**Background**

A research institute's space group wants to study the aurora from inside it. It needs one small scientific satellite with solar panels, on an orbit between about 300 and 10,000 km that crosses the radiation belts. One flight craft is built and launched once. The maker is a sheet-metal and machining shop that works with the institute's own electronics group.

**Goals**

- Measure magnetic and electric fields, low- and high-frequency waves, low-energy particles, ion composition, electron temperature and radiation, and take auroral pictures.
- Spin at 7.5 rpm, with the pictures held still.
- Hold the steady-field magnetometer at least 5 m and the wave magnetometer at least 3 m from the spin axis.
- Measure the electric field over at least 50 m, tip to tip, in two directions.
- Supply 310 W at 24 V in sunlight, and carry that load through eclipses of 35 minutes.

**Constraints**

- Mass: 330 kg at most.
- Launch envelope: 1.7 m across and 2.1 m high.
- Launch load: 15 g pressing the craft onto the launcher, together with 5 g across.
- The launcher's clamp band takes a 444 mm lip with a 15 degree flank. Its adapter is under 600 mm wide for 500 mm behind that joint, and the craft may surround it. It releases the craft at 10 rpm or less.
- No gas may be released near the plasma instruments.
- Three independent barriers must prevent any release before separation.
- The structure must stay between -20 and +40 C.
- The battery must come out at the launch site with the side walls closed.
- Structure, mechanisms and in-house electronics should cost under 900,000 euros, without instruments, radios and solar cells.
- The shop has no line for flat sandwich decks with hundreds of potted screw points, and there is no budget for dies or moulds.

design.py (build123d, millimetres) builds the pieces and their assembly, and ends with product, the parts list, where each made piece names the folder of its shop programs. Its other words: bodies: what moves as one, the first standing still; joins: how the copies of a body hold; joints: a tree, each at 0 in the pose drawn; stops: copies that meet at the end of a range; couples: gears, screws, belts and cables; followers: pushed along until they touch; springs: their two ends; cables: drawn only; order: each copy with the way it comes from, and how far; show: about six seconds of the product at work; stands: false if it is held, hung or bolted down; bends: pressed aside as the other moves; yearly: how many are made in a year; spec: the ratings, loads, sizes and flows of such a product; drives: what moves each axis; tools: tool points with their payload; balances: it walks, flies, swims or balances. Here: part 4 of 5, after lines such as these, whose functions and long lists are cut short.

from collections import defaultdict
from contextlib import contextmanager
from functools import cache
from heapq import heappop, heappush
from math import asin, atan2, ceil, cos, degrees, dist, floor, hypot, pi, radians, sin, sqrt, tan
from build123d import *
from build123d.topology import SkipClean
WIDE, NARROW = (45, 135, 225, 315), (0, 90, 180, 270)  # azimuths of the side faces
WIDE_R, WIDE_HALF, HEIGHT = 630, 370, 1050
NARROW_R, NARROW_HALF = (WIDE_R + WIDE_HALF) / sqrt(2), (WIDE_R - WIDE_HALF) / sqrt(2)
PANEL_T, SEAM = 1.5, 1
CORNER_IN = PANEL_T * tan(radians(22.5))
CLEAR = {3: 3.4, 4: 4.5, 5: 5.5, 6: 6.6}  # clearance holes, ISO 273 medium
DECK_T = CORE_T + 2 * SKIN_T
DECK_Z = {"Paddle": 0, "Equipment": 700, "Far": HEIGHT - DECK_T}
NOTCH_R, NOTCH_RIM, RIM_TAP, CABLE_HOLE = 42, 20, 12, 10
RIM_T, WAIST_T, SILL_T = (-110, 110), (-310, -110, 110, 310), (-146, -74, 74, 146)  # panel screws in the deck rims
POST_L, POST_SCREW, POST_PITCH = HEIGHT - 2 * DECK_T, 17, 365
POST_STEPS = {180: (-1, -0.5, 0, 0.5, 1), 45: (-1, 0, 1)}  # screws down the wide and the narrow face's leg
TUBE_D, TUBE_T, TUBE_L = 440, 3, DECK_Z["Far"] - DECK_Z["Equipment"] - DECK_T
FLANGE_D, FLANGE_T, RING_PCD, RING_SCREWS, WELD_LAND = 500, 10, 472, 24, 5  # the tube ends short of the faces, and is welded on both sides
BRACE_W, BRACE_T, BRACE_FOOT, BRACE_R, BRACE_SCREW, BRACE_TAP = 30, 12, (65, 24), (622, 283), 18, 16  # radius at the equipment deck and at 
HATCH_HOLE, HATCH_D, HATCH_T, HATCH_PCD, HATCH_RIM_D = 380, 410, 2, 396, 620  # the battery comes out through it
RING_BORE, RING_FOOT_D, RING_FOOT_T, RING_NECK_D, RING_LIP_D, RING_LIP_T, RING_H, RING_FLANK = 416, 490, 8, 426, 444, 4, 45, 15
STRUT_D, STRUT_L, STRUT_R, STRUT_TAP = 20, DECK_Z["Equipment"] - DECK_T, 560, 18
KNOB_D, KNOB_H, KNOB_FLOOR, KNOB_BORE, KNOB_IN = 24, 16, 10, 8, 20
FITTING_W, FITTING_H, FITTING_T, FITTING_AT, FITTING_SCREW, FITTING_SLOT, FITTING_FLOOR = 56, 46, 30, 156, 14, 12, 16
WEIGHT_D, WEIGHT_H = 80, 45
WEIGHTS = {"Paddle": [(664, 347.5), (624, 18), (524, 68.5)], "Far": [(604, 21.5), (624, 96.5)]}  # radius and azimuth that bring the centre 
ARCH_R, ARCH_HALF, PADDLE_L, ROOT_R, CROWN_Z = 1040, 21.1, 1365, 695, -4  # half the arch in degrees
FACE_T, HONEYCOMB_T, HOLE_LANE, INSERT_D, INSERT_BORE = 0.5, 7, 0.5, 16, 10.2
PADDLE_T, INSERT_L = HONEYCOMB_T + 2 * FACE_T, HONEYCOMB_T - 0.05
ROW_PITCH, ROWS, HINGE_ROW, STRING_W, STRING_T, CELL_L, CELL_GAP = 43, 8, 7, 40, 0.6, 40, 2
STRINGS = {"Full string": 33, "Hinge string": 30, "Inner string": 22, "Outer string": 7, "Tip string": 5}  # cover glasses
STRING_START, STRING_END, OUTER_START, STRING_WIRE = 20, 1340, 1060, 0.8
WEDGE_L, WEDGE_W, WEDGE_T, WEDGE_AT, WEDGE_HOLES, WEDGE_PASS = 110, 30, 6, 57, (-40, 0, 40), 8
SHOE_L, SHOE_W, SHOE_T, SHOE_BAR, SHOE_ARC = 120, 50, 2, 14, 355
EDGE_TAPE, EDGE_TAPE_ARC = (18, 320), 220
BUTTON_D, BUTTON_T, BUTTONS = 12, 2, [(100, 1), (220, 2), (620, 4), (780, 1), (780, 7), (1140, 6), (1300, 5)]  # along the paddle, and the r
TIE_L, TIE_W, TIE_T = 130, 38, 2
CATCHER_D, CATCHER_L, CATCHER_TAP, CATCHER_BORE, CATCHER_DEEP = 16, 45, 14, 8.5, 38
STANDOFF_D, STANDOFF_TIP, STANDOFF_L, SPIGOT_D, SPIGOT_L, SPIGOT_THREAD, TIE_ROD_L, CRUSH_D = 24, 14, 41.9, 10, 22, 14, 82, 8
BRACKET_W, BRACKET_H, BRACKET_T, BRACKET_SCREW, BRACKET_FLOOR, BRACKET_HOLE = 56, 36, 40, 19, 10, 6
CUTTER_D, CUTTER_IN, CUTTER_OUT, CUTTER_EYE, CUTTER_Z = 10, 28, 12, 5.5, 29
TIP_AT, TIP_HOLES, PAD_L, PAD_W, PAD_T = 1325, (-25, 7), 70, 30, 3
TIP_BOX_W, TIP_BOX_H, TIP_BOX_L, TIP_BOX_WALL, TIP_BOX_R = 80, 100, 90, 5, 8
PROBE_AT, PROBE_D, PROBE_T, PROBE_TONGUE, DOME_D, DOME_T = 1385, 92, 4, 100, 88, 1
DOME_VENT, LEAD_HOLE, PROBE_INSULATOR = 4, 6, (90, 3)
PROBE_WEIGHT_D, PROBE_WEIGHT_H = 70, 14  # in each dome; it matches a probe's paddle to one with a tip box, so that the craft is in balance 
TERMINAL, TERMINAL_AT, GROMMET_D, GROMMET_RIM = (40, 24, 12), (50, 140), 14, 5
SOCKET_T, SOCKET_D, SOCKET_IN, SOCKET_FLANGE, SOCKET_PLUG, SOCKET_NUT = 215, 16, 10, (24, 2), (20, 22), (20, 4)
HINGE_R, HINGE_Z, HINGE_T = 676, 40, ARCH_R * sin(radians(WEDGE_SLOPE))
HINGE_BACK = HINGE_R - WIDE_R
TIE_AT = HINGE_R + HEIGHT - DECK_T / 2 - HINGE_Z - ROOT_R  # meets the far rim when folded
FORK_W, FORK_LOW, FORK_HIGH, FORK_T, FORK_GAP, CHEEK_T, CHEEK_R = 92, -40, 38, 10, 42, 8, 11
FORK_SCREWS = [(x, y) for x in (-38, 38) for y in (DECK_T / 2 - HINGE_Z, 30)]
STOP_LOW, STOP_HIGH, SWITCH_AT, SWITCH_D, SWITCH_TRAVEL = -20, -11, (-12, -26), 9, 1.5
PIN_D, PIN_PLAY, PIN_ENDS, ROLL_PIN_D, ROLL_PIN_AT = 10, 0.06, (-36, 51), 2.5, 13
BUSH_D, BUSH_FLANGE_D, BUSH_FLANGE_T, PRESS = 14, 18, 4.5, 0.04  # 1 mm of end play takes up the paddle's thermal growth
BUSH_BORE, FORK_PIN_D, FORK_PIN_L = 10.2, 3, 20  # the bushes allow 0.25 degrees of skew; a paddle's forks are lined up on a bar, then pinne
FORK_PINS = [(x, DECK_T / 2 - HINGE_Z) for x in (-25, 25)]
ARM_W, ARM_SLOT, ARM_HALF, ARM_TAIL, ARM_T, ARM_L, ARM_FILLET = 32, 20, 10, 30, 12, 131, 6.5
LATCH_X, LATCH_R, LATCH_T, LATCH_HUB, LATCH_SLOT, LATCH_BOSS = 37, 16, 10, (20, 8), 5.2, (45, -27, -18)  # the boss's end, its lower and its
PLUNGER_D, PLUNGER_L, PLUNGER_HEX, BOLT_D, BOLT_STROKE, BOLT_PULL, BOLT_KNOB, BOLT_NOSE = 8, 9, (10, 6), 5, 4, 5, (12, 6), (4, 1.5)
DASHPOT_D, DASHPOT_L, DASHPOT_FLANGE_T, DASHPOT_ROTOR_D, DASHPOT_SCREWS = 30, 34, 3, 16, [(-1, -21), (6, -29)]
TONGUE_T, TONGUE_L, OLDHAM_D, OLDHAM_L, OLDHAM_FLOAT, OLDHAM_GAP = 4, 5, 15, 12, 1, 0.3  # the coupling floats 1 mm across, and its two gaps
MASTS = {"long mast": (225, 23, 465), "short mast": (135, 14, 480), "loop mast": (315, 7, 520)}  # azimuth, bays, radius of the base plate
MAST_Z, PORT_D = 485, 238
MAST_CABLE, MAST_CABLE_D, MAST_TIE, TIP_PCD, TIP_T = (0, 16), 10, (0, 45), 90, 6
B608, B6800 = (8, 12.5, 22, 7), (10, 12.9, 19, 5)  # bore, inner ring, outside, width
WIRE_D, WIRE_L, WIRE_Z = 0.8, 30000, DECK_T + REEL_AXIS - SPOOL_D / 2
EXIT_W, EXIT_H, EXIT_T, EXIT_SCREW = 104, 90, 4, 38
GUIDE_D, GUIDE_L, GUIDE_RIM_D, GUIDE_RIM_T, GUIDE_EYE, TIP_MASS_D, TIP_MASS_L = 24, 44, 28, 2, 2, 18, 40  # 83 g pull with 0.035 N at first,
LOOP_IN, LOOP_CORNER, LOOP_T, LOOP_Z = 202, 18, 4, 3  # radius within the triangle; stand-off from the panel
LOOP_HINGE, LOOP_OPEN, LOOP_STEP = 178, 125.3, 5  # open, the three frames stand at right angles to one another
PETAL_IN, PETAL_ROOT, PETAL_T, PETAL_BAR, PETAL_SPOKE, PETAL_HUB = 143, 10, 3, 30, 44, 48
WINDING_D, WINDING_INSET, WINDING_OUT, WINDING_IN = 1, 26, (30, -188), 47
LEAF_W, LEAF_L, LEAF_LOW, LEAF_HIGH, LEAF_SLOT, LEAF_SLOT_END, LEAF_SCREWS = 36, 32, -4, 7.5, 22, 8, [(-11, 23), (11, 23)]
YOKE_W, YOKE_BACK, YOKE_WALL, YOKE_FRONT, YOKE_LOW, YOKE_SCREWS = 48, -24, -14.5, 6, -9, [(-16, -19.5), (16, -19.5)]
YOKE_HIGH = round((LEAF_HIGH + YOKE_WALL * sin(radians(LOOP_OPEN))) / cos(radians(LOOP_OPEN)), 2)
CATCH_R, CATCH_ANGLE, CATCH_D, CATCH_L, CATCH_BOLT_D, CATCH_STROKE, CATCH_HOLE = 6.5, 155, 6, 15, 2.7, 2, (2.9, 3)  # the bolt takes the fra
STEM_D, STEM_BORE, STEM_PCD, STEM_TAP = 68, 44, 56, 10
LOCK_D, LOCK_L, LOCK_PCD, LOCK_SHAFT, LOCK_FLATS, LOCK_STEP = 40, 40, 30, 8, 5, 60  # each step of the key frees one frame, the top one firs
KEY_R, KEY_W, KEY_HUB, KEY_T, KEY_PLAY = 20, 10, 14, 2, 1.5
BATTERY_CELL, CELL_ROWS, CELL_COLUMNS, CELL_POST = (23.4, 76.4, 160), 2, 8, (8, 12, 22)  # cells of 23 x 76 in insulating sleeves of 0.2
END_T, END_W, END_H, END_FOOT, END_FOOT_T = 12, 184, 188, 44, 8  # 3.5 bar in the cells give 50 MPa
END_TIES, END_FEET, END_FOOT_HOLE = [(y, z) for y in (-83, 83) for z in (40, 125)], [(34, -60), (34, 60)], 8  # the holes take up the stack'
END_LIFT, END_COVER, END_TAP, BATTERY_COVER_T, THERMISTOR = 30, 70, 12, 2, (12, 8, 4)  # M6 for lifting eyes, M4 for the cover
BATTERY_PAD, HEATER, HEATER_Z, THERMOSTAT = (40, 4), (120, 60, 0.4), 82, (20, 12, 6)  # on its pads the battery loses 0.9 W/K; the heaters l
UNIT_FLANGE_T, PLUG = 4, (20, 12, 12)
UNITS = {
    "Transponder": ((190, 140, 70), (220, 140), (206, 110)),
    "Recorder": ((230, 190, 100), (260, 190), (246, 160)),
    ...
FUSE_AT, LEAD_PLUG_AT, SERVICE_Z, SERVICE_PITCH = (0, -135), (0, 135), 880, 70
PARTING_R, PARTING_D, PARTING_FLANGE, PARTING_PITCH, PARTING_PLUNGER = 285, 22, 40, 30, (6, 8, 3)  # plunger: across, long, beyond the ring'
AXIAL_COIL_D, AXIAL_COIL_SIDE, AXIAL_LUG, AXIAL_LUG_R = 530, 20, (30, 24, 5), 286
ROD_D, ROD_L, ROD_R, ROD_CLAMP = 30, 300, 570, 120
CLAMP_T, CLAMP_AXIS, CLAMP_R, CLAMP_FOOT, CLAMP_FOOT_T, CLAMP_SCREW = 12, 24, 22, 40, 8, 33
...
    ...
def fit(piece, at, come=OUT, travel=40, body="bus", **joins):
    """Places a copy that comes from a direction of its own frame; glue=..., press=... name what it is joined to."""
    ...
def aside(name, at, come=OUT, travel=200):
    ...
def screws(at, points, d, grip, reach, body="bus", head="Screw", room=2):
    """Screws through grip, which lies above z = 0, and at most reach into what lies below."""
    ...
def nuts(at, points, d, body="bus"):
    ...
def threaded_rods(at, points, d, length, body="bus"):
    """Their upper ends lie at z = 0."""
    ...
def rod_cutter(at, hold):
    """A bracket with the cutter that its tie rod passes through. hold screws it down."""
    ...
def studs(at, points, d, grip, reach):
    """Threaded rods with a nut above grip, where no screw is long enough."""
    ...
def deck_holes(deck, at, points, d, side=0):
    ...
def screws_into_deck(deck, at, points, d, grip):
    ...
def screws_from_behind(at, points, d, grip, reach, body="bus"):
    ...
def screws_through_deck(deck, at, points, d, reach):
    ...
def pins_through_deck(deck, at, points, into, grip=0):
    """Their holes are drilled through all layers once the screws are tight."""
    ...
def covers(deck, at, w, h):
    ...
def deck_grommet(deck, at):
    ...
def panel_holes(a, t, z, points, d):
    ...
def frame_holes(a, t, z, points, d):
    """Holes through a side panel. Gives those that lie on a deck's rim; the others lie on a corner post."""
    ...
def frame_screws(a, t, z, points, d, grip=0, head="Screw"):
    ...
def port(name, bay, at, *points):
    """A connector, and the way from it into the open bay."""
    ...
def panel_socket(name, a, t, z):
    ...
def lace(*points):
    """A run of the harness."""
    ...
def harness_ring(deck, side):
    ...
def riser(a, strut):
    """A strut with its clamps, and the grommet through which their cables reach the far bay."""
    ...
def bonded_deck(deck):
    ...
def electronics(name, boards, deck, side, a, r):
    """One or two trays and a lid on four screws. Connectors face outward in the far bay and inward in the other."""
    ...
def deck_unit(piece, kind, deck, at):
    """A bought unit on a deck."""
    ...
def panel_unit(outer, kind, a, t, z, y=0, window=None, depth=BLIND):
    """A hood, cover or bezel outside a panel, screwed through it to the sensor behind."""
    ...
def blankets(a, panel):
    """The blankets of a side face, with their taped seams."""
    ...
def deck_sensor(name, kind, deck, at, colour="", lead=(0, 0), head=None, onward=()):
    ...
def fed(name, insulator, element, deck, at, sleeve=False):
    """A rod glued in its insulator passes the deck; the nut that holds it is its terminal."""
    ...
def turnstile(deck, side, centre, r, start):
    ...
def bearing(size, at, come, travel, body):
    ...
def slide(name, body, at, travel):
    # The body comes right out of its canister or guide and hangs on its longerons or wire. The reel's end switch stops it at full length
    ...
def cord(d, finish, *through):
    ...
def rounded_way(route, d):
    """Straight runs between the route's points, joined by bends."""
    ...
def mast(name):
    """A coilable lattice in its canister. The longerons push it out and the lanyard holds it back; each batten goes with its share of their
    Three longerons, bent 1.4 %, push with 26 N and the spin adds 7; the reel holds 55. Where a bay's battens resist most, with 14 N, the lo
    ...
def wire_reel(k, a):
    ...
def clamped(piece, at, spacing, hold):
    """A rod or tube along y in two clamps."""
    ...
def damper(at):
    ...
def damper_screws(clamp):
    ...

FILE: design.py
def battery():
    deck = on_deck("Equipment", 1, 0)
    at = deck * Pos(0, 0, BATTERY_PAD[1])
    ends = [at * Rot(0, 0, turn) * Pos(STACK_L / 2, 0) for turn in (0, 180)]
    cells = [at * Rot(0, 0, 180 * row) * Pos((k + 0.5) * BATTERY_CELL[0] - STACK_L / 2, BATTERY_CELL[1] / 2) * Rot(0, 0, 180 * (k % 2)) for row in range(CELL_ROWS) for k in range(CELL_COLUMNS)]
    feet, heaters = [end * Pos(0, 0, -BATTERY_PAD[1]) for end in ends], [end * Pos(END_T, 0, HEATER_Z) * Location(Plane.YZ) for end in ends]
    with aside("battery", at):
        stack = [fit("Battery end plate", ends[0])] * CELL_ROWS
        for cell in sorted(cells, key=lambda c: (-round(c.position.X, 1), c.position.Y)):
            stack.append(fit("Battery cell", cell, (0, 0, 1), BATTERY_CELL[2], glue=stack[-CELL_ROWS]))
        fit("Battery end plate", ends[1], (1, 0, 0))
        studs(ends[0] * Location(Plane.YZ), END_TIES, 5, END_T, STACK_L + END_T + NUTS[5][1] + 2)
        nuts(ends[1] * Location(Plane.YZ) * Pos(0, 0, END_T), END_TIES, 5)
        fit("Battery thermistor", at * Pos(*THERMISTOR_AT, BATTERY_CELL[2]), glue=stack[CELL_COLUMNS + 1])
        for k, (foot, heater) in enumerate(zip(feet, heaters)):
            fit("Battery heater", heater, glue=f"Battery end plate-{k + 1}")
            for x, y in END_FEET:
                fit("Battery pad", foot * Pos(x, y), BACK, 10, glue=f"Battery end plate-{k + 1}")
        fit("Battery cover", at * Pos(0, 0, END_H))
        screws(at * Pos(0, 0, END_H), BATTERY_COVER_SCREWS, 4, BATTERY_COVER_T, END_TAP - 2)
    for foot in feet:
        for x, y in END_FEET:
            fit("Large washer M5", foot * Pos(x, y, BATTERY_PAD[1] + END_FOOT_T), travel=10)
        screws_into_deck("Equipment", foot, END_FEET, 5, BATTERY_PAD[1] + END_FOOT_T + WASHERS["Large washer M5"][2])
    covers("Equipment", deck, STACK_L + 2 * END_FOOT, END_W)
    deck_unit("Battery fuse", "Battery fuse", "Equipment", deck * Pos(*FUSE_AT))
    deck_unit("Lead plug", "Lead plug", "Equipment", deck * Pos(*LEAD_PLUG_AT))
    top = BATTERY_CELL[2] + CELL_POST[1]
    for one, other in zip(cells, cells[1:]):  # straps put the cells in series
        cord(3, "copper", ("bus", point(one, 0, CELL_POST[2], top), OUT), ("bus", point(other, 0, -CELL_POST[2], top), BACK))
    (minus, plus), over, fuse = BATTERY_POLES, END_H + 30, (FUSE_AT[0], FUSE_AT[1] - UNITS["Battery fuse"][0][1] / 3)
    fuse_top = UNITS["Battery fuse"][0][2] + PLUG[2] - BATTERY_PAD[1]
    cord(5, "red plastic", *rounded_way([("bus", (at * Pos(*p)).position) for p in ((*plus, top), (*plus, over), (*fuse, over), (*fuse, fuse_top))], 5))
    exits = [(-STACK_L / 2 - END_FOOT - 35, s * CELL_POST[2]) for s in (1, -1)]
    for hole in exits:
        deck_grommet("Equipment", deck * Pos(*hole))
    for name, spot, z, hole in (("minus", minus, top, exits[0]), ("fuse", fuse, fuse_top, exits[1])):
        port(("battery", name), "paddle", at, (*spot, z), (*spot, over), (*hole, over), (*hole, -DECK_T - 48))
    (x, y), (wide, deep, high) = LEAD_PLUG_AT, UNITS["Lead plug"][0]
    side, plug = STACK_L / 2 + END_T + THERMOSTAT[2], (y - deep / 3, high + PLUG[2] - BATTERY_PAD[1])
    leads = {("battery", "thermistor"): [(*THERMISTOR_AT, BATTERY_CELL[2] + THERMISTOR[2]), (*THERMISTOR_AT, over), (x, plug[0], over), (x, *plug)]}
    for k, s in enumerate((1, -1)):
        leads["battery heater", k] = [(s * side, 0, HEATER_Z), (s * (side + 15), 0, HEATER_Z), (s * (side + 15), plug[0], HEATER_Z), (x + s * 5, plug[0], HEATER_Z), (x + s * 5, *plug)]
    for name, route in leads.items():  # unplugged, they come out with the battery; the harness goes on from the socket, round the battery's foot
        cord(3, "white plastic", *rounded_way([("bus", (at * Pos(*p)).position) for p in route], 3))
        port(name, "paddle", at, (x - wide / 2, y, high / 2), (-side - 20, y, high / 2), (*exits[0], high / 2), (*exits[0], -DECK_T - 48))


def despin_mirror():
    sight = on_deck("Far", -1, MIRROR_R, 0, 180)  # the window lies toward -x
    at = sight * Rot(0, 0, -45)
    with aside("despin mirror", at):
        case = fit("Mirror housing", at)
        fit("Cable bush", at * Pos(0, DRIVE_D / 2, DRIVE_CABLE_Z) * TO_Y, glue=case)
        for k in (1, 2):
            JOINS.append([bearing(6800, at * Pos(0, 0, DRIVE_SEAT - k * B6800[3]), BACK, DRIVE_L, "mirror")[0], case, "press"])
        fit("Bearing retainer", at * Pos(0, 0, DRIVE_ROOM - RETAINER_T), BACK, DRIVE_L)
        screws(at * Pos(0, 0, DRIVE_ROOM) * FLIP, [(-x, y) for x, y in RETAINER_SCREWS], 3, RETAINER_T, RETAINER_TAP - 2, head="Button screw", room=DRIVE_L)
        spindle = fit("Mirror spindle", at, OUT, DRIVE_L, "mirror")
        fit("Spring pin 2.5x8", at * Pos(MIRROR_PIN_AT, 0, MIRROR_Z - MIRROR_PIN_L / 2), body="mirror", press=spindle)
        motor = [put("Mirror stator", at), put("Mirror rotor", at, "mirror")]
        encoder = [put("Encoder head", at), put("Encoder disc", at, "mirror")]
        for pair in (motor, encoder):
            step(pair, at, BACK, DRIVE_L)
            JOINS.append([pair[0], case, "glue"])
        fit("Mirror", at * Pos(0, 0, MIRROR_Z), body="mirror")
        fit("Spindle cap", at * Pos(0, 0, ENCODER_Z[0]) * FLIP, body="mirror")
        screws(at * Pos(0, 0, MIRROR_Z) * FLIP, CENTRE, 4, MIRROR_Z - ENCODER_Z[0] + SPINDLE_CAP_T, MIRROR_TAP - 2, "mirror")
    screws_into_deck("Far", at, DRIVE_SCREWS, 4, DRIVE_FOOT_T)
    JOINTS.append({"name": "mirror", "type": "hinge", "on": "bus", "moves": "mirror", "at": point(at), "axis": [0, 0, 1]})
    DRIVES.append({"joint": "mirror", "by": motor, "rated": 0.03, "peak": 0.08, "speed": 90})
    port("mirror", "far", at, (0, DRIVE_BORE / 2 - 3, DRIVE_CABLE_Z), (0, 50, DRIVE_CABLE_Z), (35, 85, DRIVE_CABLE_Z))
    deck_unit("Camera", "Camera", "Far", sight * Pos(0, -CAMERA_OFF))
    baffle = sight * Pos(0, BAFFLE_OFF) * Rot(0, 0, 180)
    fit("Mirror baffle", baffle)
    screws_into_deck("Far", baffle, BAFFLE_SCREWS, 4, BAFFLE_T)


def winding(body, level, base_back):
    """A frame's loop, bonded to its face. Its two leads cross the hinge, run behind the base and join the mast's cable in the stem."""
    (left, right, apex), (x, y), z = triangle(WINDING_INSET), WINDING_OUT, LEAF_LOW + WINDING_D / 2
    behind_base, stem, low = base_back - WINDING_D, -STEM_D / 2 - 2 * WINDING_D, base_back - WINDING_IN
    fixed = [(x, y, z), (x, y, behind_base), (0, stem, behind_base), (0, stem, low), (0, -MAST_CABLE[1], low), (0, 0, base_back - LOCK_L)]
    way_in = [(body, (x, left[1], z)), (body, (x, 6 - LOOP_HINGE, z)), *[("loop mast", p) for p in fixed]]
    out, back = ([(b, Vector(p) + Vector(s * WINDING_D / 2, 0, 0)) for b, p in way_in[::s]] for s in (-1, 1))
    route = [*out, *[(body, Vector(*p, z)) for p in (left, apex, right)], *back]
    cord(WINDING_D, "black plastic", *rounded_way([(b, (level * Pos(p)).position) for b, p in route], WINDING_D))


def loop_antenna(tip):
    at, on = tip * Pos(0, 0, STEM_L), "loop mast"
    with aside("loop base", at, travel=LOCK_L + 10):
        base = fit("Loop base", at, body=on)
        for x, y in WINDING_HOLES:
            fit("Lead bush", at * Pos(x, y, LOOP_T), body=on, glue=base)
        for x, y in LOOP_LUGS:  # they pass the snubbers' force on to the panel
            fit("Base bumper", at * Pos(x, y, -LOOP_Z), BACK, 10, on, glue=base)
        actuator = [put("Lock actuator", at, on), put("Lock shaft", at, "loop lock")]
        step(actuator, at, BACK, 30)
        screws(at, LOCK_SCREWS, 3, LOOP_T, BLIND - 2, on, "Button screw")
    screws(at, STEM_SCREWS, 4, LOOP_T, STEM_TAP - 2, on, "Button screw")
    for k in range(3):
        body, level = f"loop frame {k + 1}", at * Rot(0, 0, 120 * k) * Pos(0, 0, LOOP_T + k * LOOP_STEP - YOKE_LOW)
        hinge = level * Pos(0, -LOOP_HINGE)
        for n in range(k):
            fit("Loop shim", hinge * Pos(0, 0, YOKE_LOW + (n - k) * LOOP_STEP), body=on)
        with aside(body, hinge):
            yoke = fit("Loop yoke", hinge, body=on)
            with aside(f"{body} spring", hinge, (0, 1, 0), 40):
                spring = fit("Loop spring", hinge, body=on)
                fit("Loop sleeve", hinge * TO_X, body=on)
            leaf = fit("Loop leaf", hinge, (0, 1, 0), body=body)
            fit("Dowel 4x45", hinge * Pos(-22.5, 0) * TO_X, BACK, YOKE_W, on, press=yoke)
            seat, caught = hinge * Pos(-YOKE_GAP / 2, *CATCH_AT) * Rot(0, -90, 0), f"{body} catch"
            catch = [put("Loop catch", seat, on), put("Loop catch bolt", seat, caught)]
            step(catch, seat, OUT, CATCH_L)
            frame = fit("Loop frame", level * Pos(0, 0, LEAF_LOW - PETAL_T), BACK, body=body)
            for x, y in LOOP_PADS:
                fit("Loop pad", level * Pos(x, y, LEAF_LOW - LOOP_STEP), BACK, 10, body, glue=frame)
            screws(hinge * Pos(0, 0, LEAF_LOW) * FLIP, LEAF_SCREWS, 3, PETAL_T, LEAF_HIGH - LEAF_LOW - 3, body, "Button screw")
        screws(hinge * Pos(0, 0, YOKE_LOW - k * LOOP_STEP), YOKE_SCREWS, 3, YOKE_HIGH - YOKE_LOW + k * LOOP_STEP, LOOP_T, on, "Button screw")
        winding(body, level, YOKE_LOW - k * LOOP_STEP - LOOP_T)
        JOINTS.append({"name": body, "type": "hinge", "on": on, "moves": body, "at": point(hinge), "axis": way(hinge, (1, 0, 0)), "range": [0, LOOP_OPEN],
                       "after": {on: MAST_TRAVEL[on], "loop lock": (3 - k) * LOCK_STEP, **{f"loop frame {n + 1}": LOOP_OPEN for n in range(2, k, -1)}}})
        JOINTS.append({"name": caught, "type": "slide", "on": on, "moves": caught, "at": point(seat), "axis": way(seat, BACK), "range": [0, CATCH_STROKE]})
        FOLLOWERS.append({"joint": caught, "between": [catch[1], leaf], "toward": 1})
        STOPS.append({"joint": body, "at": LOOP_OPEN, "between": [leaf, yoke]})
        SPRINGS.append({"copy": spring, "from": [on, point(hinge, *LOOP_LEGS[0][0])], "to": [body, point(hinge, *LOOP_LEGS[1][0])]})
    fit("Lock key", at * Pos(0, 0, KEY_Z), body="loop lock")
    fit("Washer M3", at * Pos(0, 0, KEY_Z + KEY_T), body="loop lock")
    screws(at * Pos(0, 0, KEY_Z), CENTRE, 3, KEY_T + WASHERS["Washer M3"][2], BLIND - 4, "loop lock")
    JOINTS.append({"name": "loop lock", "type": "hinge", "on": on, "moves": "loop lock", "at": point(at), "axis": way(at, OUT), "range": [0, 3 * LOCK_STEP]})
    DRIVES.append({"joint": "loop lock", "by": actuator, "rated": 0.3, "peak": 0.5, "speed": 60})


def hinge(body, a, t):
    at, side = face(a, t, HINGE_Z, HINGE_BACK), "left" if t < 0 else "right"
    axis, latched = at * Location(Plane.YZ), f"{body} latch {side}"
    with aside(f"{body} hinge {side}", at):
        fork = fit("Hinge fork", at)
        for cheek in (at, at * Rot(0, 0, 180)):
            fit("Hinge bush", cheek * Pos(FORK_GAP / 2 - BUSH_FLANGE_T, 0) * TO_X, BACK, CHEEK_T + 2, press=fork)
        if t > 0:
            seat, pushed = at * Pos(*SWITCH_AT, FORK_T - HINGE_BACK), f"{body} switch"
            switch = [put("Open switch", seat), put("Switch plunger", seat, pushed)]
            step(switch, at, OUT, 40)
        with aside(f"{body} spring {side}", at):
            spring = fit("Hinge spring", at)
            fit("Spring sleeve", at * TO_X)
        arm = fit("Hinge arm", at, body=body)
        fit("Hinge pin", axis, travel=PIN_ENDS[1] - PIN_ENDS[0], body=body)
        wheel = fit("Latch wheel", axis, body=body)
        for x, hub in ((ROLL_PIN_AT, arm), (LATCH_PIN_AT, wheel)):
            fit("Spring pin 2.5x20", at * Pos(x, 0, -ARM_HALF), travel=2 * ARM_HALF + 2, body=body, press=hub)
        fit("Oldham disc", axis * Pos(0, 0, OLDHAM_Z), BACK, OLDHAM_L, body)
        step([put("Hinge damper", axis), put("Hinge damper rotor", axis, body)], axis, BACK, DASHPOT_L)
        screws_from_behind(axis * Pos(0, 0, -CHEEK_OUT), DASHPOT_SCREWS, 3, DASHPOT_FLANGE_T, CHEEK_T - 1)
    frame_screws(a, t, HINGE_Z, FORK_SCREWS, 5, FORK_T)
    frame_holes(a, t, HINGE_Z, FORK_PINS, FORK_PIN_D)
    for x, y in FORK_PINS:
        fit("Spring pin 3x20", at * Pos(x, y, FORK_T - HINGE_BACK - FORK_PIN_L), travel=FORK_PIN_L + 2, press=fork)
    boss_at = at * Pos(LATCH_X, LATCH_BOSS[1]) * Rot(90, 0, 0)
    latch = [put("Latch plunger", boss_at), put("Latch bolt", boss_at, latched)]
    step(latch, boss_at, OUT, 20)
    JOINTS.append({"name": latched, "type": "slide", "on": "bus", "moves": latched, "at": point(boss_at), "axis": way(boss_at, OUT), "range": [0, BOLT_PULL]})
    FOLLOWERS.append({"joint": latched, "between": [latch[1], wheel], "toward": -1})
    if t > 0:
        JOINTS.append({"name": pushed, "type": "slide", "on": "bus", "moves": pushed, "at": point(seat), "axis": way(at, OUT), "range": [0, SWITCH_TRAVEL]})
        FOLLOWERS.append({"joint": pushed, "between": [switch[1], arm], "toward": 1})
    SPRINGS.append({"copy": spring, "from": ["bus", point(at, *HINGE_LEGS[0][0])], "to": [body, point(at, *HINGE_LEGS[1][0])]})
    return [arm, fork]


def cell_strings():
    for row in range(-ROWS, ROWS + 1):
        if row == 0 or abs(row) == ROWS:
            yield from ((row, "Inner string", STRING_START), (row, "Outer string" if row else "Tip string", OUTER_START))
        else:
            kind = "Hinge string" if abs(row) == HINGE_ROW else "Full string"
            yield row, kind, STRING_END - STRINGS[kind] * CELL_L


def paddle_wiring(body, at, probe):
    """Joins the strings' root ends and their tip ends; the return runs behind the cells and cancels their field. A shielded lead serves the paddle's tip."""
    def wire(*stations, finish="copper"):
        cord(STRING_WIRE, finish, *rounded_way([(body, (at * on_arch(x, degrees(arc / ARCH_R), z)).position) for x, arc, z in stations], STRING_WIRE))

    def link(x0, row0, x1, row1, gap):
        z = -STRING_T
        wire((x0, row0 * ROW_PITCH, z), *[(x, gap * ROW_PITCH, z) for x in (x0, x1) if x0 != x1], (x1, row1 * ROW_PITCH, z))

    ends = defaultdict(list)
    for row, kind, x in cell_strings():
        ends[row] += [x - STRING_WIRE / 2, x + STRINGS[kind] * CELL_L + STRING_WIRE / 2]
    for row, xs in ends.items():
        if row < ROWS:
            for end in (0, -1):
                link(xs[end], row, ends[row + 1][end], row + 1, row + 0.5)
        if len(xs) > 2:
            link(xs[1], row, xs[2], row, row - 0.5 if row > 0 else row + 0.5)
    row, front, back = round(TERMINAL_AT[1] / ROW_PITCH), -STRING_T, PADDLE_T + 2
    for end, edge, s in ((0, -3, -1), (-1, PADDLE_L + 3, 1)):
        wire(*[(x, row * ROW_PITCH + 2, z) for x, z in ((ends[row][end], front), (edge, front), (edge, back), (TERMINAL_AT[0] + s * TERMINAL[0] / 2, back))])
    lane, high = TERMINAL_AT[1] + 6, PADDLE_T + PAD_T + TIP_BOX_H / 4
    under_weight = PROBE_WEIGHT_H + LEAD_HOLE / 2
    in_dome, to_wall = -PROBE_T - PROBE_INSULATOR[1] - under_weight, sqrt((DOME_D / 2 - DOME_T) ** 2 - under_weight**2) - STRING_WIRE / 2
    to_probe = [(PROBE_AT, 0, back), (PROBE_AT, 0, in_dome), (PROBE_AT + to_wall, 0, in_dome)]
    to_sensor = [(TIP_AT, TIP_BOX_L, high), (TIP_AT, (TIP_BOX_L - TIP_BOX_R) / 2 * ARCH_R / (ARCH_R - high), high)]
    wire((TERMINAL_AT[0] + TERMINAL[0] / 2, lane, back), (TIP_AT, lane, back), *(to_probe if probe else to_sensor), finish="white plastic")

def paddle(k, a):
    body, at = f"paddle {k + 1}", Rot(0, 0, a) * Pos(ROOT_R, 0, FLOOR + CROWN_Z)
    stop = [hinge(body, a, t) for t in (-HINGE_T, HINGE_T)][0]
    wedges = [at * Pos(WEDGE_AT, s * HINGE_T) * Rot(0, 0, 90 - 90 * s) for s in (-1, 1)]
    with aside(body, at, BACK):
        front = fit("Paddle front skin", at, body=body)
        core = fit("Paddle honeycomb", at, body=body, glue=front)
        for x, angle, d in PADDLE_HOLES:
            fit("Tip insert" if d == CLEAR[4] else "Root insert", at * on_arch(x, angle, FACE_T + 0.03), body=body, glue=core)
        back = fit("Paddle back skin", at, body=body, glue=core)
        strings = [put(kind, at * on_arch(x, degrees(row * ROW_PITCH / ARCH_R)), body) for row, kind, x in cell_strings()]
        step(strings, at, BACK, 20)
        JOINS.extend([name, front, "glue"] for name in strings)
        rows = dict(zip([row for row, _, _ in cell_strings()], strings))
        for s in (-1, 1):
            fit("Edge shoe", at * on_arch(TIE_AT, s * degrees(SHOE_ARC / ARCH_R), -SHOE_T) * Rot(0, 0, 90 - 90 * s), BACK, body=body, glue=front)
            fit("Edge tape", at * on_arch(PADDLE_L, s * degrees(EDGE_TAPE_ARC / ARCH_R)), BACK, body=body, glue=front)
            for x, row in BUTTONS:
                fit("Wire button", at * on_arch(x, s * degrees(row * ROW_PITCH / ARCH_R), -STRING_T) * Pos(0, s * STRING_W / 2) * FLIP, travel=10, body=body, glue=rows[s * row])
        over_loop = a == MASTS["loop mast"][0]  # that paddle also clamps the stack of loop frames, at its three lugs
        for kind, s in [("Edge post", -1), ("Edge post", 1), *[("Centre post", 1), ("Side post", -1), ("Side post", 1)] * over_loop]:
            (x, y, off), (z, _, length) = SNUBBER_POSTS[kind], snubber_foot(kind)
            foot = at * Pos(x, s * y, z) * Rot(0, 0, 90 - 90 * s)
            snubber = fit("Snubber", foot * Pos(0, 0, length), body=body, glue=fit(kind, foot, body=body, glue=back))
            BENDS.append([snubber, "Loop frame-3" if off else WIDE_PANELS[a]])
        for wedge in wedges:
            fit("Root wedge", wedge * Pos(0, 0, OUTER_WEDGE_Z), BACK, body=body, glue=front)
            fit("Root wedge", wedge * Pos(0, 0, INNER_WEDGE_Z) * Rot(180, 0, 0), BACK, body=body, glue=back)
        tie = at * Pos(TIE_AT, 0)
        fit("Tie plate", tie * FLIP, body=body, glue=front)
        fit("Tie standoff", tie * Pos(0, 0, STANDOFF_Z), body=body, glue=back)
        threaded_rods(tie * Pos(0, 0, TIE_ROD_END), CENTRE, 4, TIE_ROD_L, body)
        nuts(tie * Pos(0, 0, STANDOFF_Z - SPIGOT_L) * FLIP, CENTRE, 4, body)
        catcher = tie * Pos(0, 0, -TIE_T) * FLIP
        with aside(f"{body} catcher", catcher, travel=CATCHER_L):
            fit("Crush pad", catcher * Pos(0, 0, CATCHER_DEEP - CRUSH_L), BACK, CATCHER_L, body, glue=fit("Bolt catcher", catcher, body=body))
        tip = at * Pos(TIP_AT, 0)
        if a > 180:
            pad = tip * Pos(0, 0, PADDLE_T + arch_sag(PAD_W))
            fit("Tip pad", pad, body=body, glue=back)
            with aside(f"{body} tip box", pad):
                fit("Tip box", pad * Pos(0, 0, PAD_T), body=body)
                fit("Tip sensor", pad * Pos(0, 0, PAD_T + TIP_BOX_WALL), (0, 1, 0), TIP_BOX_L, body)
            screws(tip * FLIP, [(-x, y) for x, y in TIP_HOLE_AT], 4, 0, PADDLE_T + PAD_T + TIP_BOX_WALL + BLIND - 1, body, "Button screw")
        else:
            probe = at * Pos(PROBE_AT, 0, -PROBE_T)
            disc = fit("Probe disc", probe, BACK, body=body)
            screws(tip, TIP_HOLE_AT, 4, PADDLE_T, PROBE_T, body, "Button screw")
            fit("Lead bush", probe * Pos(0, 0, PROBE_T), body=body, glue=disc)
            under = probe * Pos(0, 0, -PROBE_INSULATOR[1])
            insulator = fit("Probe insulator", under, BACK, body=body, glue=disc)
            fit("Probe weight", under * Pos(0, 0, -PROBE_WEIGHT_H), BACK, body=body, glue=insulator)
            fit("Probe dome", under * Pos(0, 0, DOME_T - DOME_D / 2), BACK, body=body, glue=insulator)
        terminal = at * on_arch(TERMINAL_AT[0], degrees(TERMINAL_AT[1] / ARCH_R), PADDLE_T + arch_sag(TERMINAL[1]))
        fit("Terminal block", terminal, body=body, glue=back)
    for wedge in wedges:
        screws_from_behind(wedge * Pos(0, 0, INNER_WEDGE_Z), [(x, 0) for x in WEDGE_HOLES], 5, INNER_WEDGE_Z - OUTER_WEDGE_Z, ARM_T - 1, body)
    paddle_wiring(body, at, a < 180)
    axis = face(a, 0, HINGE_Z, HINGE_BACK)
    JOINTS.append({"name": body, "type": "hinge", "on": "bus", "moves": body, "at": point(axis), "axis": way(axis, (-1, 0, 0)), "range": [0, 90]})
    STOPS.extend([{"joint": body, "at": 0, "between": stop}, {"joint": body, "at": 90, "between": [f"Tie standoff-{k + 1}", TIE_BRACKETS[a]]}])
    plug = SOCKET_PLUG[1] - HINGE_BACK
    crossing = [(body, terminal * Pos(-TERMINAL[0] / 2 - x, 0, TERMINAL[2] / 2)) for x in (0, 20)] + [(body, axis * Pos(TERMINAL_AT[1], 0))]
    cord(5, "white plastic", *rounded_way([(b, p.position) for b, p in crossing + [("bus", axis * Pos(SOCKET_T, 0, z)) for z in (0, plug)]], 5))
    x, (y, z), bend = HINGE_T + SWITCH_AT[0] - SWITCH_D / 2, (SWITCH_AT[1], -HINGE_BACK / 2), SOCKET_T + SOCKET_FLANGE[0]
    from_switch = [(x, y, z), (bend, y, z), (bend, y, 2), (SOCKET_T, -6, 2), (SOCKET_T, -6, plug)]
    cord(3, "white plastic", *rounded_way([("bus", (axis * Pos(*p)).position) for p in from_switch], 3))


# The equipment deck, with all that stands on it and hangs under it
bonded_deck("Equipment")
battery()
TUBE_AT = on_deck("Equipment", 1, 0)
with aside("thrust tube", TUBE_AT):
    thrust_tube = fit("Thrust tube", TUBE_AT * Pos(0, 0, WELD_LAND))
    near_flange = fit("Thrust flange", TUBE_AT, BACK, weld=thrust_tube)  # TIG fillets
    far_flange = fit("Thrust flange", TUBE_AT * Pos(0, 0, TUBE_L) * FLIP, BACK, weld=thrust_tube)
screws_through_deck("Equipment", TUBE_AT, RING_HOLES, 6, FLANGE_T + 1)
pins_through_deck("Equipment", TUBE_AT, RING_PINS, near_flange)

ELECTRONICS = [  # name, boards from the deck on, deck, its face, azimuth, radius
    ("power control", ("Charge", "Power"), "Equipment", 1, 45, 395),
    ("command", ("Data", "Data"), "Equipment", 1, 135, 395),
    ("telemetry", ("Data", "Data"), "Equipment", 1, 225, 395),
    ("attitude control", ("Data", "Drive"), "Equipment", 1, 315, 395),
    ("ion composition", ("Data",), "Equipment", 1, 0, 500),
    ("firing", ("Firing", "Firing"), "Equipment", 1, 90, 500),
    ("auroral camera", ("Video", "Drive"), "Equipment", 1, 180, 500),
    ("radiation", ("Data",), "Equipment", 1, 270, 500),
    ("mast drive", ("Drive", "Drive"), "Equipment", -1, 45, 460),
    ("distribution", ("Power", "Power"), "Equipment", -1, 0, 0),
    ("low-frequency waves", ("Loop",), "Equipment", -1, 0, 470),
    ("high-frequency waves", ("Sweep",), "Equipment", -1, 90, 470),
    ("magnetic field", ("Data", "Data"), "Equipment", -1, 180, 470),
    ("particles", ("Data", "Data"), "Equipment", -1, 270, 470),
    ("shunt regulator", ("Shunt", "Shunt"), "Paddle", 1, 90, 0),
    ("wire drive", ("Drive", "Drive"), "Paddle", 1, 0, 430),
    ("electric field", ("Wave",), "Paddle", 1, 90, 430),
    ("electron temperature", ("Probe", "Data"), "Paddle", 1, 180, 430),
    ("data handling", ("Telemetry",), "Far", -1, 90, 455),
]


FAR_UNITS = [  # piece, kind, radius, offset across, azimuth
    ("UHF transponder", "Transponder", 400, 0, 0),
    ("Recorder", "Recorder", 445, 0, 45),
    ("S-band transponder", "Transponder", 400, 0, 135),
    ("UHF coupler", "Antenna coupler", 400, 0, 270),
    ("S-band coupler", "Antenna coupler", 500, 0, 270),
]


def units_on(deck):
    for unit in ELECTRONICS:
        if unit[2] == deck:
            electronics(*unit)


units_on("Equipment")
MAST_TIPS = {name: mast(name) for name in MASTS}
for a in NARROW:
    riser(a, on_deck("Equipment", -1, STRUT_R, 0, a + 22.5))
for side in (-1, 1):
    harness_ring("Equipment", side)
BRACE_AT, BRACE_SCREWS = range(0, 360, 45), [(-BRACE_SCREW, 0), (BRACE_SCREW, 0)]
BRACES = {a: fit("Brace", on_deck("Equipment", 1, 0, 0, a + 22.5) * Rot(90, 0, 0), (0, 1, 0)) for a in BRACE_AT}


def brace_feet(deck, side, r):
    for a, brace in BRACES.items():
        screws_through_deck(deck, on_deck(deck, side, r, 0, a + 22.5), BRACE_SCREWS, 6, BRACE_TAP - 3)
        pins_through_deck(deck, on_deck(deck, side, r, 0, a + 22.5), CENTRE, brace)


brace_feet("Equipment", 1, BRACE_R[0])


def weights_on(deck, side):
    for r, a in WEIGHTS[deck]:
        weight = on_deck(deck, side, r, 0, a)
        fit("Balance weight", weight)
        screws_into_deck(deck, weight, CENTRE, 6, WEIGHT_H)
        covers(deck, weight, WEIGHT_D, WEIGHT_D)


# The paddle deck
with aside("paddle deck", on_deck("Paddle", -1, 0)):
    bonded_deck("Paddle")
    turnstile("Paddle", -1, (0, 0), WHIP_SQUARE * sqrt(2), 45)
    post = on_deck("Paddle", -1, *POST_AT)
    post_foot = fit("Antenna foot", post)
    screws_through_deck("Paddle", post, POST_SCREWS, 4, BLIND - 2)
    deck_grommet("Paddle", on_deck("Paddle", 1, *POST_AT))
    post_tube = fit("Antenna post", post * Pos(0, 0, POST_TOP - ANTENNA_POST_L), glue=post_foot)
    fit("Feed line", post, travel=POST_TOP + FEED_LINE_IN, glue=post_tube)  # conductive adhesive grounds its jacket
    fit("Ground disc", post * Pos(0, 0, POST_TOP))
    fit("Hat insulator", post * Pos(0, 0, POST_TOP + GROUND_T), glue=post_tube)
    hat = post * Pos(0, 0, POST_TOP + GROUND_T + INSULATOR_T)
    fit("Antenna hat", hat)
    screws(post * Pos(0, 0, FEED_LINE_TOP), CENTRE, 4, INSULATOR_L + INSULATOR_T + HAT_L, BLIND - 2)
    port("post", "paddle", post, (0, 0, -FEED_LINE_IN), (0, 0, -80))
    screws_into_deck("Paddle", on_deck("Paddle", -1, 0, turn=180), [(x, -y) for x, y in SKIN_SCREWS], 5, 0)
    for kind, places, colour in (("Scanner", SCANNER_AT, ""), ("Detector", GOLD_AT, " gold"), ("Detector", WHITE_AT, "")):
        for xy in places:
            deck_sensor(xy, kind, "Paddle", on_deck("Paddle", -1, *xy), colour, head="Aspect head" if kind == "Scanner" else None)
    for a in (0, 180):
        deck_sensor(("sun", a), "Sun sensor", "Paddle", on_deck("Paddle", -1, SUN_SENSOR_R, 0, a, 180), lead=(-8, 19), onward=[(x, 19, -160) for x in (-8, -175)])  # over the reel
    for y in (-SHIELD_W / 2, SHIELD_W / 2):
        shield = on_deck("Paddle", -1, *SHIELD_AT, turn=180) * Pos(0, y)
        fit("Sun shield", shield)
        screws_into_deck("Paddle", shield, SHIELD_SCREWS, 4, SHIELD_T)
    for x, y in DECK_OUTLINE:
        knob = on_deck("Paddle", -1, hypot(x, y) - KNOB_IN, 0, degrees(atan2(y, x)))
        fit("Guard knob", knob)
        screws_into_deck("Paddle", knob, CENTRE, 4, KNOB_FLOOR)
    coil = on_deck("Paddle", 1, 0)
    fit("Axial coil", coil)
    screws_into_deck("Paddle", coil, AXIAL_LUGS, 5, AXIAL_LUG[2])
    port("axial coil", "paddle", coil, (0, -AXIAL_COIL_D / 2, AXIAL_COIL_SIDE), (0, -AXIAL_COIL_D / 2, 60))
    for a in (45, 135):
        rod = on_deck("Paddle", 1, ROD_R, 0, a)
        clamped(lambda at: fit("Torque rod", at, travel=ROD_L), rod, ROD_CLAMP, lambda clamp: screws_into_deck("Paddle", clamp, CLAMP_SCREWS, 5, CLAMP_FOOT_T))
        port(("rod", a), "paddle", rod, (0, -ROD_L / 2, CLAMP_AXIS), (0, -ROD_L / 2 - 25, CLAMP_AXIS))
    for k, a in enumerate(NARROW):
        wire_reel(k, a)
    units_on("Paddle")
    harness_ring("Paddle", 1)
    weights_on("Paddle", 1)
for a in NARROW:
    screws_through_deck("Paddle", on_deck("Paddle", 1, STRUT_R, 0, a + 22.5), CENTRE, 6, STRUT_TAP - 4)

# The far deck
RING_AT = on_deck("Far", 1, 0)
with aside("far deck", RING_AT):
    bonded_deck("Far")
    fit("Far blanket", RING_AT, glue="Far deck upper skin-1")
    turnstile("Far", 1, FAR_WHIP_AT, FAR_WHIP_R, 0)
    radome = on_deck("Far", 1, *RADOME_AT)
    collar = fed("radome", "Radome collar", "Radiator rod", "Far", radome)
    sheath = fit("Radome", radome * Pos(0, 0, COLLAR_FLOOR), travel=RADOME_L, glue=collar)
    fit("Radome cap", radome * Pos(0, 0, COLLAR_FLOOR + RADOME_L), glue=sheath)
    for xy in GREEN_AT:
        deck_sensor(xy, "Scanner", "Far", on_deck("Far", 1, *xy, 315, 90), " green")
    for a in (0, 180):
        parting = on_deck("Far", 1, PARTING_R, 0, a)
        fit("Separation switch", parting)
        screws_into_deck("Far", parting, PARTING_SCREWS, 4, UNIT_FLANGE_T)
        deck_grommet("Far", parting * Pos(0, 0, -DECK_T) * FLIP)
        port(("separation", a), "far", parting, (0, 0, 0), (0, 0, -60))
    despin_mirror()
    for piece, kind, r, t, a in FAR_UNITS:
        deck_unit(piece, kind, "Far", on_deck("Far", -1, r, t, a, 90))
    units_on("Far")
    weights_on("Far", -1)
brace_feet("Far", -1, BRACE_R[1])
with aside("hatch", RING_AT):
    fit("Battery hatch", RING_AT)
    fit("Guard knob", RING_AT * Pos(0, 0, HATCH_T))  # to lift it by
    screws(RING_AT, CENTRE, 4, HATCH_T + KNOB_FLOOR, NUTS[4][1] + 2)
    nuts(RING_AT * FLIP, CENTRE, 4)
screws_into_deck("Far", RING_AT, HATCH_SCREWS, 4, HATCH_T)
fit("Separation ring", RING_AT)
deck_holes("Far", RING_AT, RING_HOLES, CLEAR[6])
screws(RING_AT, RING_HOLES, 6, RING_FOOT_T, DECK_T + FLANGE_T)
pins_through_deck("Far", on_deck("Far", -1, 0), RING_PINS, far_flange, RING_FOOT_T)

# The narrow panels carry the corner posts
POST_ROWS = {leg: [HEIGHT / 2 + k * POST_PITCH for k in steps] for leg, steps in POST_STEPS.items()}
RIM_Z = [low + DECK_T / 2 for low in DECK_Z.values()]
for k, a in enumerate(NARROW):
    with aside(f"panel {a}", face(a)):
        panel = fit({0: "Spectrometer panel", 90: "Rear panel", 180: "Camera panel", 270: "Front panel"}[a], face(a))
        for s in (-1, 1):
            corner = Rot(0, 0, a - 45 * s) * Pos(WIDE_R - PANEL_T, s * (WIDE_HALF - CORNER_IN), FLOOR + HEIGHT / 2) * Rot(0, 0, 90) * Rot(0, 90 - 90 * s, 0)
            fit("Corner post", corner, (-sqrt(0.5), sqrt(0.5), 0))
            for z in POST_ROWS[45]:
                t = s * (NARROW_HALF - CORNER_IN - POST_SCREW)
                fit("Guard knob", face(a, t, z))
                frame_screws(a, t, z, CENTRE, 4, KNOB_FLOOR)
        if a in (180, 270):
            panel_unit("Analyser hood", "Particle analyser", a, 0, HOOD_Z, window=(220, 70))
            fit("Aperture plate", face(a, 0, HOOD_Z, HOOD[2]))
            screws(face(a, 0, HOOD_Z, HOOD[2]), HOOD_SCREWS, 3, HOOD_PLATE_T, BLIND - 3)
        if a == 0:
            panel_unit("Visor", "Ion spectrometer", a, 0, VISOR_Z, window=(130, 60))
        if a == 90:
            for n, name in enumerate(("battery plug", "umbilical", "arm plug")):
                panel_socket(name, a, (n - 1) * SERVICE_PITCH, SERVICE_Z)
        if a == 180:
            fit("Visor", face(a, 0, VISOR_Z))
            panel_holes(a, 0, VISOR_Z, corners(*UNITS["Ion spectrometer"][2]), CLEAR[4])
            screws(behind(a, 0, VISOR_Z), corners(*UNITS["Ion spectrometer"][2]), 4, 0, PANEL_T + BLIND - 1)
            PANEL_WINDOWS[a].append((0, VISOR_Z, *CAMERA_WINDOW))
        if a == 270:
            panel_unit("Tall bezel", "Horizon sensor", a, *TALL_AT, TALL_WINDOW_Y, (36, 60), BEZEL_TAP)
            panel_unit("Low bezel", "Horizon sensor", a, *LOW_AT, 0, (36, 60), BEZEL_TAP)
            fit("Slit plate", face(a, 0, SLIT_Z))
            fit("Slit sensor", behind(a, 0, SLIT_Z))
            screws(face(a, 0, SLIT_Z), SLIT_SCREWS, 4, SLIT_PLATE[2], PANEL_T + BLIND - 2)
            panel_holes(a, 0, SLIT_Z, SLIT_SCREWS, CLEAR[4])
            PANEL_WINDOWS[a].append((0, SLIT_Z, 16, SLIT[1]))
            port("slit", "paddle", behind(a, 0, SLIT_Z), (0, 0, SUN_HEAD[2]), (0, 0, SUN_HEAD[2] + 30), (0, -150, 180))
            panel_holes(a, 0, 0, FRONT_SCREWS, CLEAR[4])
            screws(face(a), FRONT_SCREWS, 4, 0, PANEL_T + NUTS[4][1] + 4, head="Button screw")
            nuts(behind(a, 0, 0), [(-t, z) for t, z in FRONT_SCREWS], 4)
            fit("Sight mark", face(a, *MARK_AT), glue=panel)
            for strip, (_, _, t, z) in STRIPS.items():
                fit(strip, face(a, t, z), glue=panel)
        blankets(a, panel)
    frame_screws(a, 0, 0, [*[(t, z) for t in RIM_T for z in RIM_Z[:2]], *[(t, RIM_Z[0]) for t in SILL_T]], 4, head="Button screw")
    exit_plate = fit("Wire exit plate", face(a, 0, WIRE_Z))
    frame_screws(a, 0, WIRE_Z, EXIT_SCREWS, 4, EXIT_T, "Button screw")
    panel_holes(a, 0, WIRE_Z, CENTRE, GUIDE_D + 1)
    fit("Wire guide", face(a, 0, WIRE_Z, EXIT_T), travel=GUIDE_L + 5, glue=exit_plate)
    tip_mass = face(a, 0, WIRE_Z, EXIT_T + GUIDE_RIM_T - TIP_MASS_L)
    fit("Tip mass", tip_mass, travel=TIP_MASS_L + 5, body=f"wire {k + 1}")
    slide(f"wire {k + 1}", f"wire {k + 1}", tip_mass, WIRE_L)

# The wide panels, the hold-downs, the loop antenna and the paddles
for k, a in enumerate(WIDE):
    with aside(f"panel {a}", face(a)):
        panel = WIDE_PANELS[a] = fit({45: "Damper panel", 225: "Monitor panel"}.get(a, "Port panel"), face(a))
        for field in ("Damper" if a == 45 else "Port", "Monitor" if a == 225 else "Upper"):
            core = fit(f"{field} backing core", face(a, 0, 0, -PANEL_T), BACK, glue=panel)
            fit(f"{field} backing skin", face(a, 0, 0, -PANEL_T - HONEYCOMB_T), BACK, glue=core)
        panel_socket(f"paddle {k + 1}", a, SOCKET_T, HINGE_Z)
        if a == 45:
            clamped(damper, behind(a, 0, DAMPER_Z), DAMPER_CLAMP, damper_screws)
        else:
            panel_holes(a, 0, MAST_Z, CENTRE, PORT_D)
        if a in (135, 225):
            fit("Port ring", face(a, 0, MAST_Z), glue=panel)
        if a == 225:
            panel_unit("Monitor cover", "Radiation monitor", a, *COVER_AT, window=(150, 60))
        blankets(a, panel)
    edge = WIDE_HALF - CORNER_IN - POST_SCREW
    frame_screws(a, 0, 0, [*[(t, z) for t in (-edge, edge) for z in POST_ROWS[180]], *[(t, z) for t in RIM_T for z in RIM_Z[::2]], *[(t, RIM_Z[1]) for t in WAIST_T]], 4, head="Button screw")
    bracket = face(a, 0, RIM_Z[2])
    TIE_BRACKETS[a] = rod_cutter(bracket, lambda: frame_screws(a, 0, RIM_Z[2], BRACKET_SCREWS, 4, BRACKET_FLOOR))
    frame_holes(a, 0, RIM_Z[2], CENTRE, 4)
    threaded_rods(bracket * Pos(0, 0, CUTTER_Z), CENTRE, 4, CUTTER_Z + RIM_TAP - 1)  # the tie rod's anchored end
    lead_in, over = (175, -40), BRACKET_H / 2 + CUTTER_OUT
    deck_grommet("Far", bracket * Pos(lead_in[0], DECK_T / 2, lead_in[1]) * TO_Y)
    port(("cutter", a), "far", bracket, (0, over, CUTTER_Z), (0, over + 10, CUTTER_Z), (0, over + 10, -15), (lead_in[0], over + 10, lead_in[1]), (lead_in[0], -60, lead_in[1]))
for a in NARROW:
    for t in (-FITTING_AT, FITTING_AT):
        fit("Corner fitting", face(a, t, RIM_Z[2]))
        frame_screws(a, t, RIM_Z[2], FITTING_SCREWS, 4, FITTING_FLOOR)
loop_antenna(MAST_TIPS["loop mast"])
for k, a in enumerate(WIDE):
    paddle(k, a)


# ---------------------------------------------------------------- harness
for a in NARROW:  # each riser meets the three rings
    for (deck, side, _), end in zip(RINGS, (-1, 1, 0)):
        lace(CLAMPS[a][end], min(CLAMPS[deck, side], key=lambda p: dist(p, CLAMPS[a][end])))


def along_looms(start, end):
    """The shortest way between two branching points."""
    queue, seen = [(0, [start])], set()
    while True:
        length, path = heappop(queue)
        if path[-1] == end:
            return path
        seen.add(path[-1])
        for p in sorted(LOOMS[path[-1]] - seen):
            heappush(queue, (length + dist(path[-1], p), [*path, p]))


def on_riser(p):
    return any(p in CLAMPS[a] for a in NARROW)


def branch(name):
    """The way from a connector to the nearest branching point in its bay, and that point."""
    bay, points = PORTS[name]
    last = points[-1][1]
    in_bay = [p for p in LOOMS if (p[2] > FLOOR + DECK_Z["Equipment"]) == (bay == "far")]
    joint = min(in_bay, key=lambda p: dist(p, last) + on_riser(p) * STRUT_D * 5)  # a ring is preferred to the way round a strut
    return [*points, ("bus", (*last[:2], joint[2]))], joint


def lead(one, other, d, number):
    """A cable between two connectors. In the looms it keeps to a lane of its own."""
    (first, start), (last, end) = branch(one), branch(other)
    across, up = polar((LOOM_D - 2 * d) / 2 * sqrt(number % LOOM_LANES / LOOM_LANES), 137.5 * number)
    path = along_looms(start, end)
    lanes = [Vector(p) + Vector(*p[:2]).normalized() * across + (Vector(-p[1], p[0]).normalized() if on_riser(p) else Vector(OUT)) * up for p in path]
    route = [(body, Vector(*p)) for body, p in first[:-1]]
    tail = [(body, Vector(*p)) for body, p in reversed(last[:-1])]
    for p in (Vector(*first[-1][1]), *lanes, Vector(*last[-1][1])):
        if min((p - route[-1][1]).length, (p - tail[0][1]).length) > 4 * d:
            route.append(("bus", p))
    return {"d": d, "finish": "white plastic", "through": rounded_way(route + tail, d)}


# Array: 68 rows give 13 A, a quarter from each paddle. At 23.6 to 24.4 V the shunt boards short the paddles one by one; the surplus stays in the cells.
# Battery (16 cells, 19 Ah, 20 A fuse, battery plug): the charge board charges it through 0.47 ohm, drops to a trickle of 0.25 A at 22.9 V (less when
#   warm) or over 35 C, and lets it feed the bus through diodes, 17.6 to 20 V. With the battery plug out, the umbilical supplies the craft or it is dead.
#   The limiter (0.47 ohm, 34 W after an eclipse) and the trickle resistor (4.7 ohm) lie on the tray's floor. Two heaters (1 A) have a 2 A fuse there.
# Outlets: three power boards have six each, one to a unit, each with a 4 A fuse and a switch. Switched off, they clear a latch-up or stop the drives.
#   The wire drive's supply also passes the second pole of a separation switch: with outlet and drive board, its reels have three inhibits too.
# Firing supply: two separate strings, each a power board's seventh outlet (7 A fuse, off at rest and after deployment), a separation switch, a pole of the
#   arm plug and a firing board with its arm switch. So outlet, separation switch and board are three independent inhibits. Each board reaches one bridgewire
#   of all seven cutters, one at a time for 50 ms, through 2.7 ohm: 4.2 to 6.1 A against the all-fire 3.5 A. The safe plug grounds the boards' supply.
# Reel motors (0.4 A, 0.8 A stalled), their potentiometers and end switches: wire drive and mast drive. Loop lock (0.4 A): mast drive, by the loop mast's cable.
# Mirror motor and encoder (0.2 A): auroral camera. Coils (0.3 A): attitude control. Open switches: command unit. Sensors and antennas: as listed.
# Wire antennas: wave board, whose followers also feed the sweep board. Loops: loop board. Probes: probe board. Camera: video board, which stores a frame.
# Each board makes its own 5 V. The command bus runs from unit to unit in one chain, and brings their readings to the telemetry board. That sends them and
#   the stored pictures at 65536 bit/s to the recorder or the transponders, and takes the ground's commands from these; all on RS-422 pairs.
PADDLES, CUTTERS = [f"paddle {k}" for k in range(1, 5)], [*[("cutter", a) for a in WIDE], *[(name, "cutter") for name in MASTS]]
CHAIN = [(name, len(boards) - 1) for name, boards, *_ in ELECTRONICS if "Shunt" not in boards]
FEEDS = {
    ("shunt regulator", 0): PADDLES,
    ("shunt regulator", 1): PADDLES,
    "battery plug": [("battery", "fuse")],
    ("power control", 0): [("shunt regulator", 1), "battery plug", ("battery", "minus"), "umbilical", ("distribution", 0)],
    ("separation", 0): [("distribution", 0), "arm plug"],
    ("separation", 180): [("distribution", 1), "arm plug"],
    "arm plug": [("firing", 0), ("firing", 1)],
}
OUTLETS = {
    ("power control", 1): [("command", 0), ("telemetry", 0), ("data handling", 0), "UHF transponder-1", "S-band transponder-1", "Recorder-1"],
    ("distribution", 0): [(name, 0) for name in ("attitude control", "mast drive", "auroral camera", "ion composition", "radiation")],
    ("separation", 0): [("wire drive", 0)],  # its outlet, on the first distribution board, reaches the switch by the firing supply's cable
    ("distribution", 1): [(name, 0) for name in ("low-frequency waves", "high-frequency waves", "magnetic field", "particles", "electric field", "electron temperature")],
}

SIGNALS = {
    ("power control", 0): [("battery", "thermistor"), ("battery heater", 0), ("battery heater", 1)],
    ("firing", 0): CUTTERS,
    ("firing", 1): CUTTERS,
    ("mast drive", 0): [(name, part) for name in ("long mast", "short mast") for part in ("motor", "slip ring")],
    ("mast drive", 1): [("loop mast", "motor"), ("loop mast", "slip ring"), "loop mast"],
    **{("wire drive", n): [(f"wire {k}", part) for k in (n + 1, n + 3) for part in ("motor", "slip ring")] for n in (0, 1)},
    ("electric field", 0): [(f"wire {k}", "slip ring") for k in range(1, 5)],
    ("high-frequency waves", 0): [("electric field", 0)],
    ("low-frequency waves", 0): ["loop mast"],
    ("magnetic field", 0): ["long mast"],
    ("magnetic field", 1): ["short mast"],
    ("particles", 0): GOLD_AT,
    ("particles", 1): [("Analyser hood", 180), ("Analyser hood", 270)],
    ("electron temperature", 0): PADDLES[:2],
    ("electron temperature", 1): WHITE_AT,
    ("ion composition", 0): [("Visor", 0)],
    ("radiation", 0): [("Monitor cover", 225)],
    ("auroral camera", 0): ["Camera-1", "mirror"],
    ("auroral camera", 1): ["mirror"],
    ("attitude control", 0): [*SCANNER_AT, *GREEN_AT],
    ("attitude control", 1): ["axial coil", ("rod", 45), ("rod", 135)],
    ("command", 0): PADDLES[2:],
    ("command", 1): PADDLES,
    ("telemetry", 0): [("sun", 0), ("sun", 180), "slit"],
    ("telemetry", 1): [("Tall bezel", 270), ("Low bezel", 270)],
    ("data handling", 0): [("auroral camera", 0), "Recorder-1", "UHF transponder-1", "S-band transponder-1", "umbilical"],
    "UHF coupler-1": ["UHF transponder-1", *[(kind, k) for kind in WHIPS for k in range(4)]],
    "S-band coupler-1": ["S-band transponder-1", "post", "radome"],
}
LEADS = [(device, source, d) for d, table in ((5, FEEDS), (3, OUTLETS), (3, SIGNALS)) for source, devices in table.items() for device in devices]
LEADS += [(one, (other, 0), 3) for one, (other, _) in zip(CHAIN, CHAIN[1:])]
CABLES = [lead(*ends, k) for k, ends in enumerate(LEADS)]

# ---------------------------------------------------------------- pieces
AL, AL_SHEET, STAINLESS = "aluminium 6061-T6", "aluminium 5052-H32", "stainless steel 303"
BRIGHT, WHITE, BLACK, GREEN, GOLD, AMBER, TEAL = "aluminium", "white paint", "black paint", "#1d6455 paint", "gold", "#e0a03a paint", "#1c7f7c paint"
BACKINGS = {"Port": 130, "Damper": 146, "Upper": 64, "Monitor": 57}  # grams of honeycomb
MADE = [  # material, finish, pieces
    (AL, BRIGHT, [*[f"{deck} deck {layer}" for deck in DECK_Z for layer in ("core", "upper skin")], "Equipment deck lower skin", "Far deck lower skin",
                  "Separation ring", "Brace", "Battery hatch", "Root insert", "Tip insert", "Strut", "Guard knob", "Corner fitting", "Root wedge", "Tie plate", "Tie standoff", "Tie bracket", "Tip pad", "Hinge arm",
                  "Mast base", "Mast cradle", "Batten corner", "Port ring", "Reel frame", "Spool", "Tray lid", "Tube clamp", "Damper tube", "Damper cap",
                  "Damper screen", "Mirror housing", "Analyser hood", "Slit plate", "Long strip", "Short strip",
                  *[f"{name.capitalize()} canister" for name in MASTS], "Battery end plate", "Bearing retainer", *SNUBBER_POSTS, "Harness post"]),
    (AL, "polished aluminium", ["Paddle deck lower skin"]),  # absorptance 0.2, emissivity 0.05
    (AL, "silver", ["Mirror"]),
    (AL, GREEN, ["Monitor panel", "Port panel", "Damper panel", "Front panel", "Camera panel", "Spectrometer panel", "Rear panel", "Scanner housing green", "Scanner lid green", "Scanner cover green"]),
    (AL, GOLD, ["Hinge fork", "Edge shoe", "Mast tip", "Sensor shade", "Monitor cover", "Detector housing gold", "Detector lid gold"]),
    (AL, AMBER, ["Tall bezel", "Low bezel"]),
    (AL, WHITE, ["Bolt catcher", "Tip box", "Wire exit plate", "Antenna foot", "Antenna post", "Scanner cover", "Sight mark", *[f"{kind} {part}" for kind in HOUSINGS for part in ("housing", "lid")]]),
    (AL, BLACK, ["Probe disc", "Loop stem", "Loop base", "Loop leaf", "Loop yoke", "Loop shim", "Lock key", "Tray", "Aperture plate", "Visor",
                 "Ground disc", "Antenna hat"]),
    (AL, TEAL, ["Paddle whip sleeve", "Far whip sleeve"]),
    (AL_SHEET, BRIGHT, ["Corner post", "Thrust tube", "Thrust flange", *[f"{field} backing skin" for field in BACKINGS]]),
    (AL_SHEET, WHITE, ["Paddle back skin"]),  # it radiates the cells' heat
    (AL_SHEET, "#3d4a44 paint", ["Paddle front skin"]),
    (AL_SHEET, "black nickel", ["Probe dome"]),
    (AL_SHEET, BLACK, ["Mirror baffle"]),
    (AL_SHEET, "#5b93b5 paint", ["Sun shield"]),
    (STAINLESS, "stainless steel", ["Hinge pin", "Latch wheel", "Mirror spindle", "Spindle cap"]),
    ("stainless spring steel 301", "stainless steel", ["Hinge spring", "Loop spring"]),
    ("phosphor bronze", "bronze", ["Hinge bush"]),
    ("brass C360", "brass", ["Balance weight", "Longeron pivot"]),
    ("brass C360", BLACK, ["Tip mass"]),
    ("brass C260", "nickel", [*WHIPS, "Radiator rod"]),
    ("acetal (POM)", "black plastic", ["Spring sleeve", "Loop sleeve", "Antenna spool"]),
    ("phenolic laminate", "#1c7f7c plastic", ["Whip foot", "Feed washer"]),
    ("phenolic laminate", "black plastic", ["Radome collar", "Radome cap", "Hat insulator", "Wire guide", "Loop frame", "Battery cover",
                                             "Spool shroud", "Loop pad", "Probe insulator", "Battery pad"]),
    ("phenolic laminate", "white plastic", ["Radome"]),
    ("PET", "#d9962b plastic", ["Side blanket", "Foot blanket", "Top blanket", "Far blanket"]),
    ("PET", "#e6dfe4 plastic", ["Waist blanket"]),
    ("PET", "#4d4a22 plastic", ["Upper blanket", "Lower blanket", "Corner blanket", "Narrow blanket", "Crown blanket"]),
    ("FR4", "green", [f"{kind} board" for kind in ("Power", "Drive", "Data", "Firing", "Charge", "Shunt", "Wave", "Sweep", "Loop", "Probe", "Video", "Telemetry")]),
    ("brass C360", "brass", ["Probe weight"]),
]


def folder(piece):
    return piece.removesuffix(" gold").removesuffix(" green").lower().replace(" ", "_")


def bought(name, finish, grams, material="aluminium", **more):
    return {"bought": name, "finish": finish, "grams": grams, "material": material, **more}
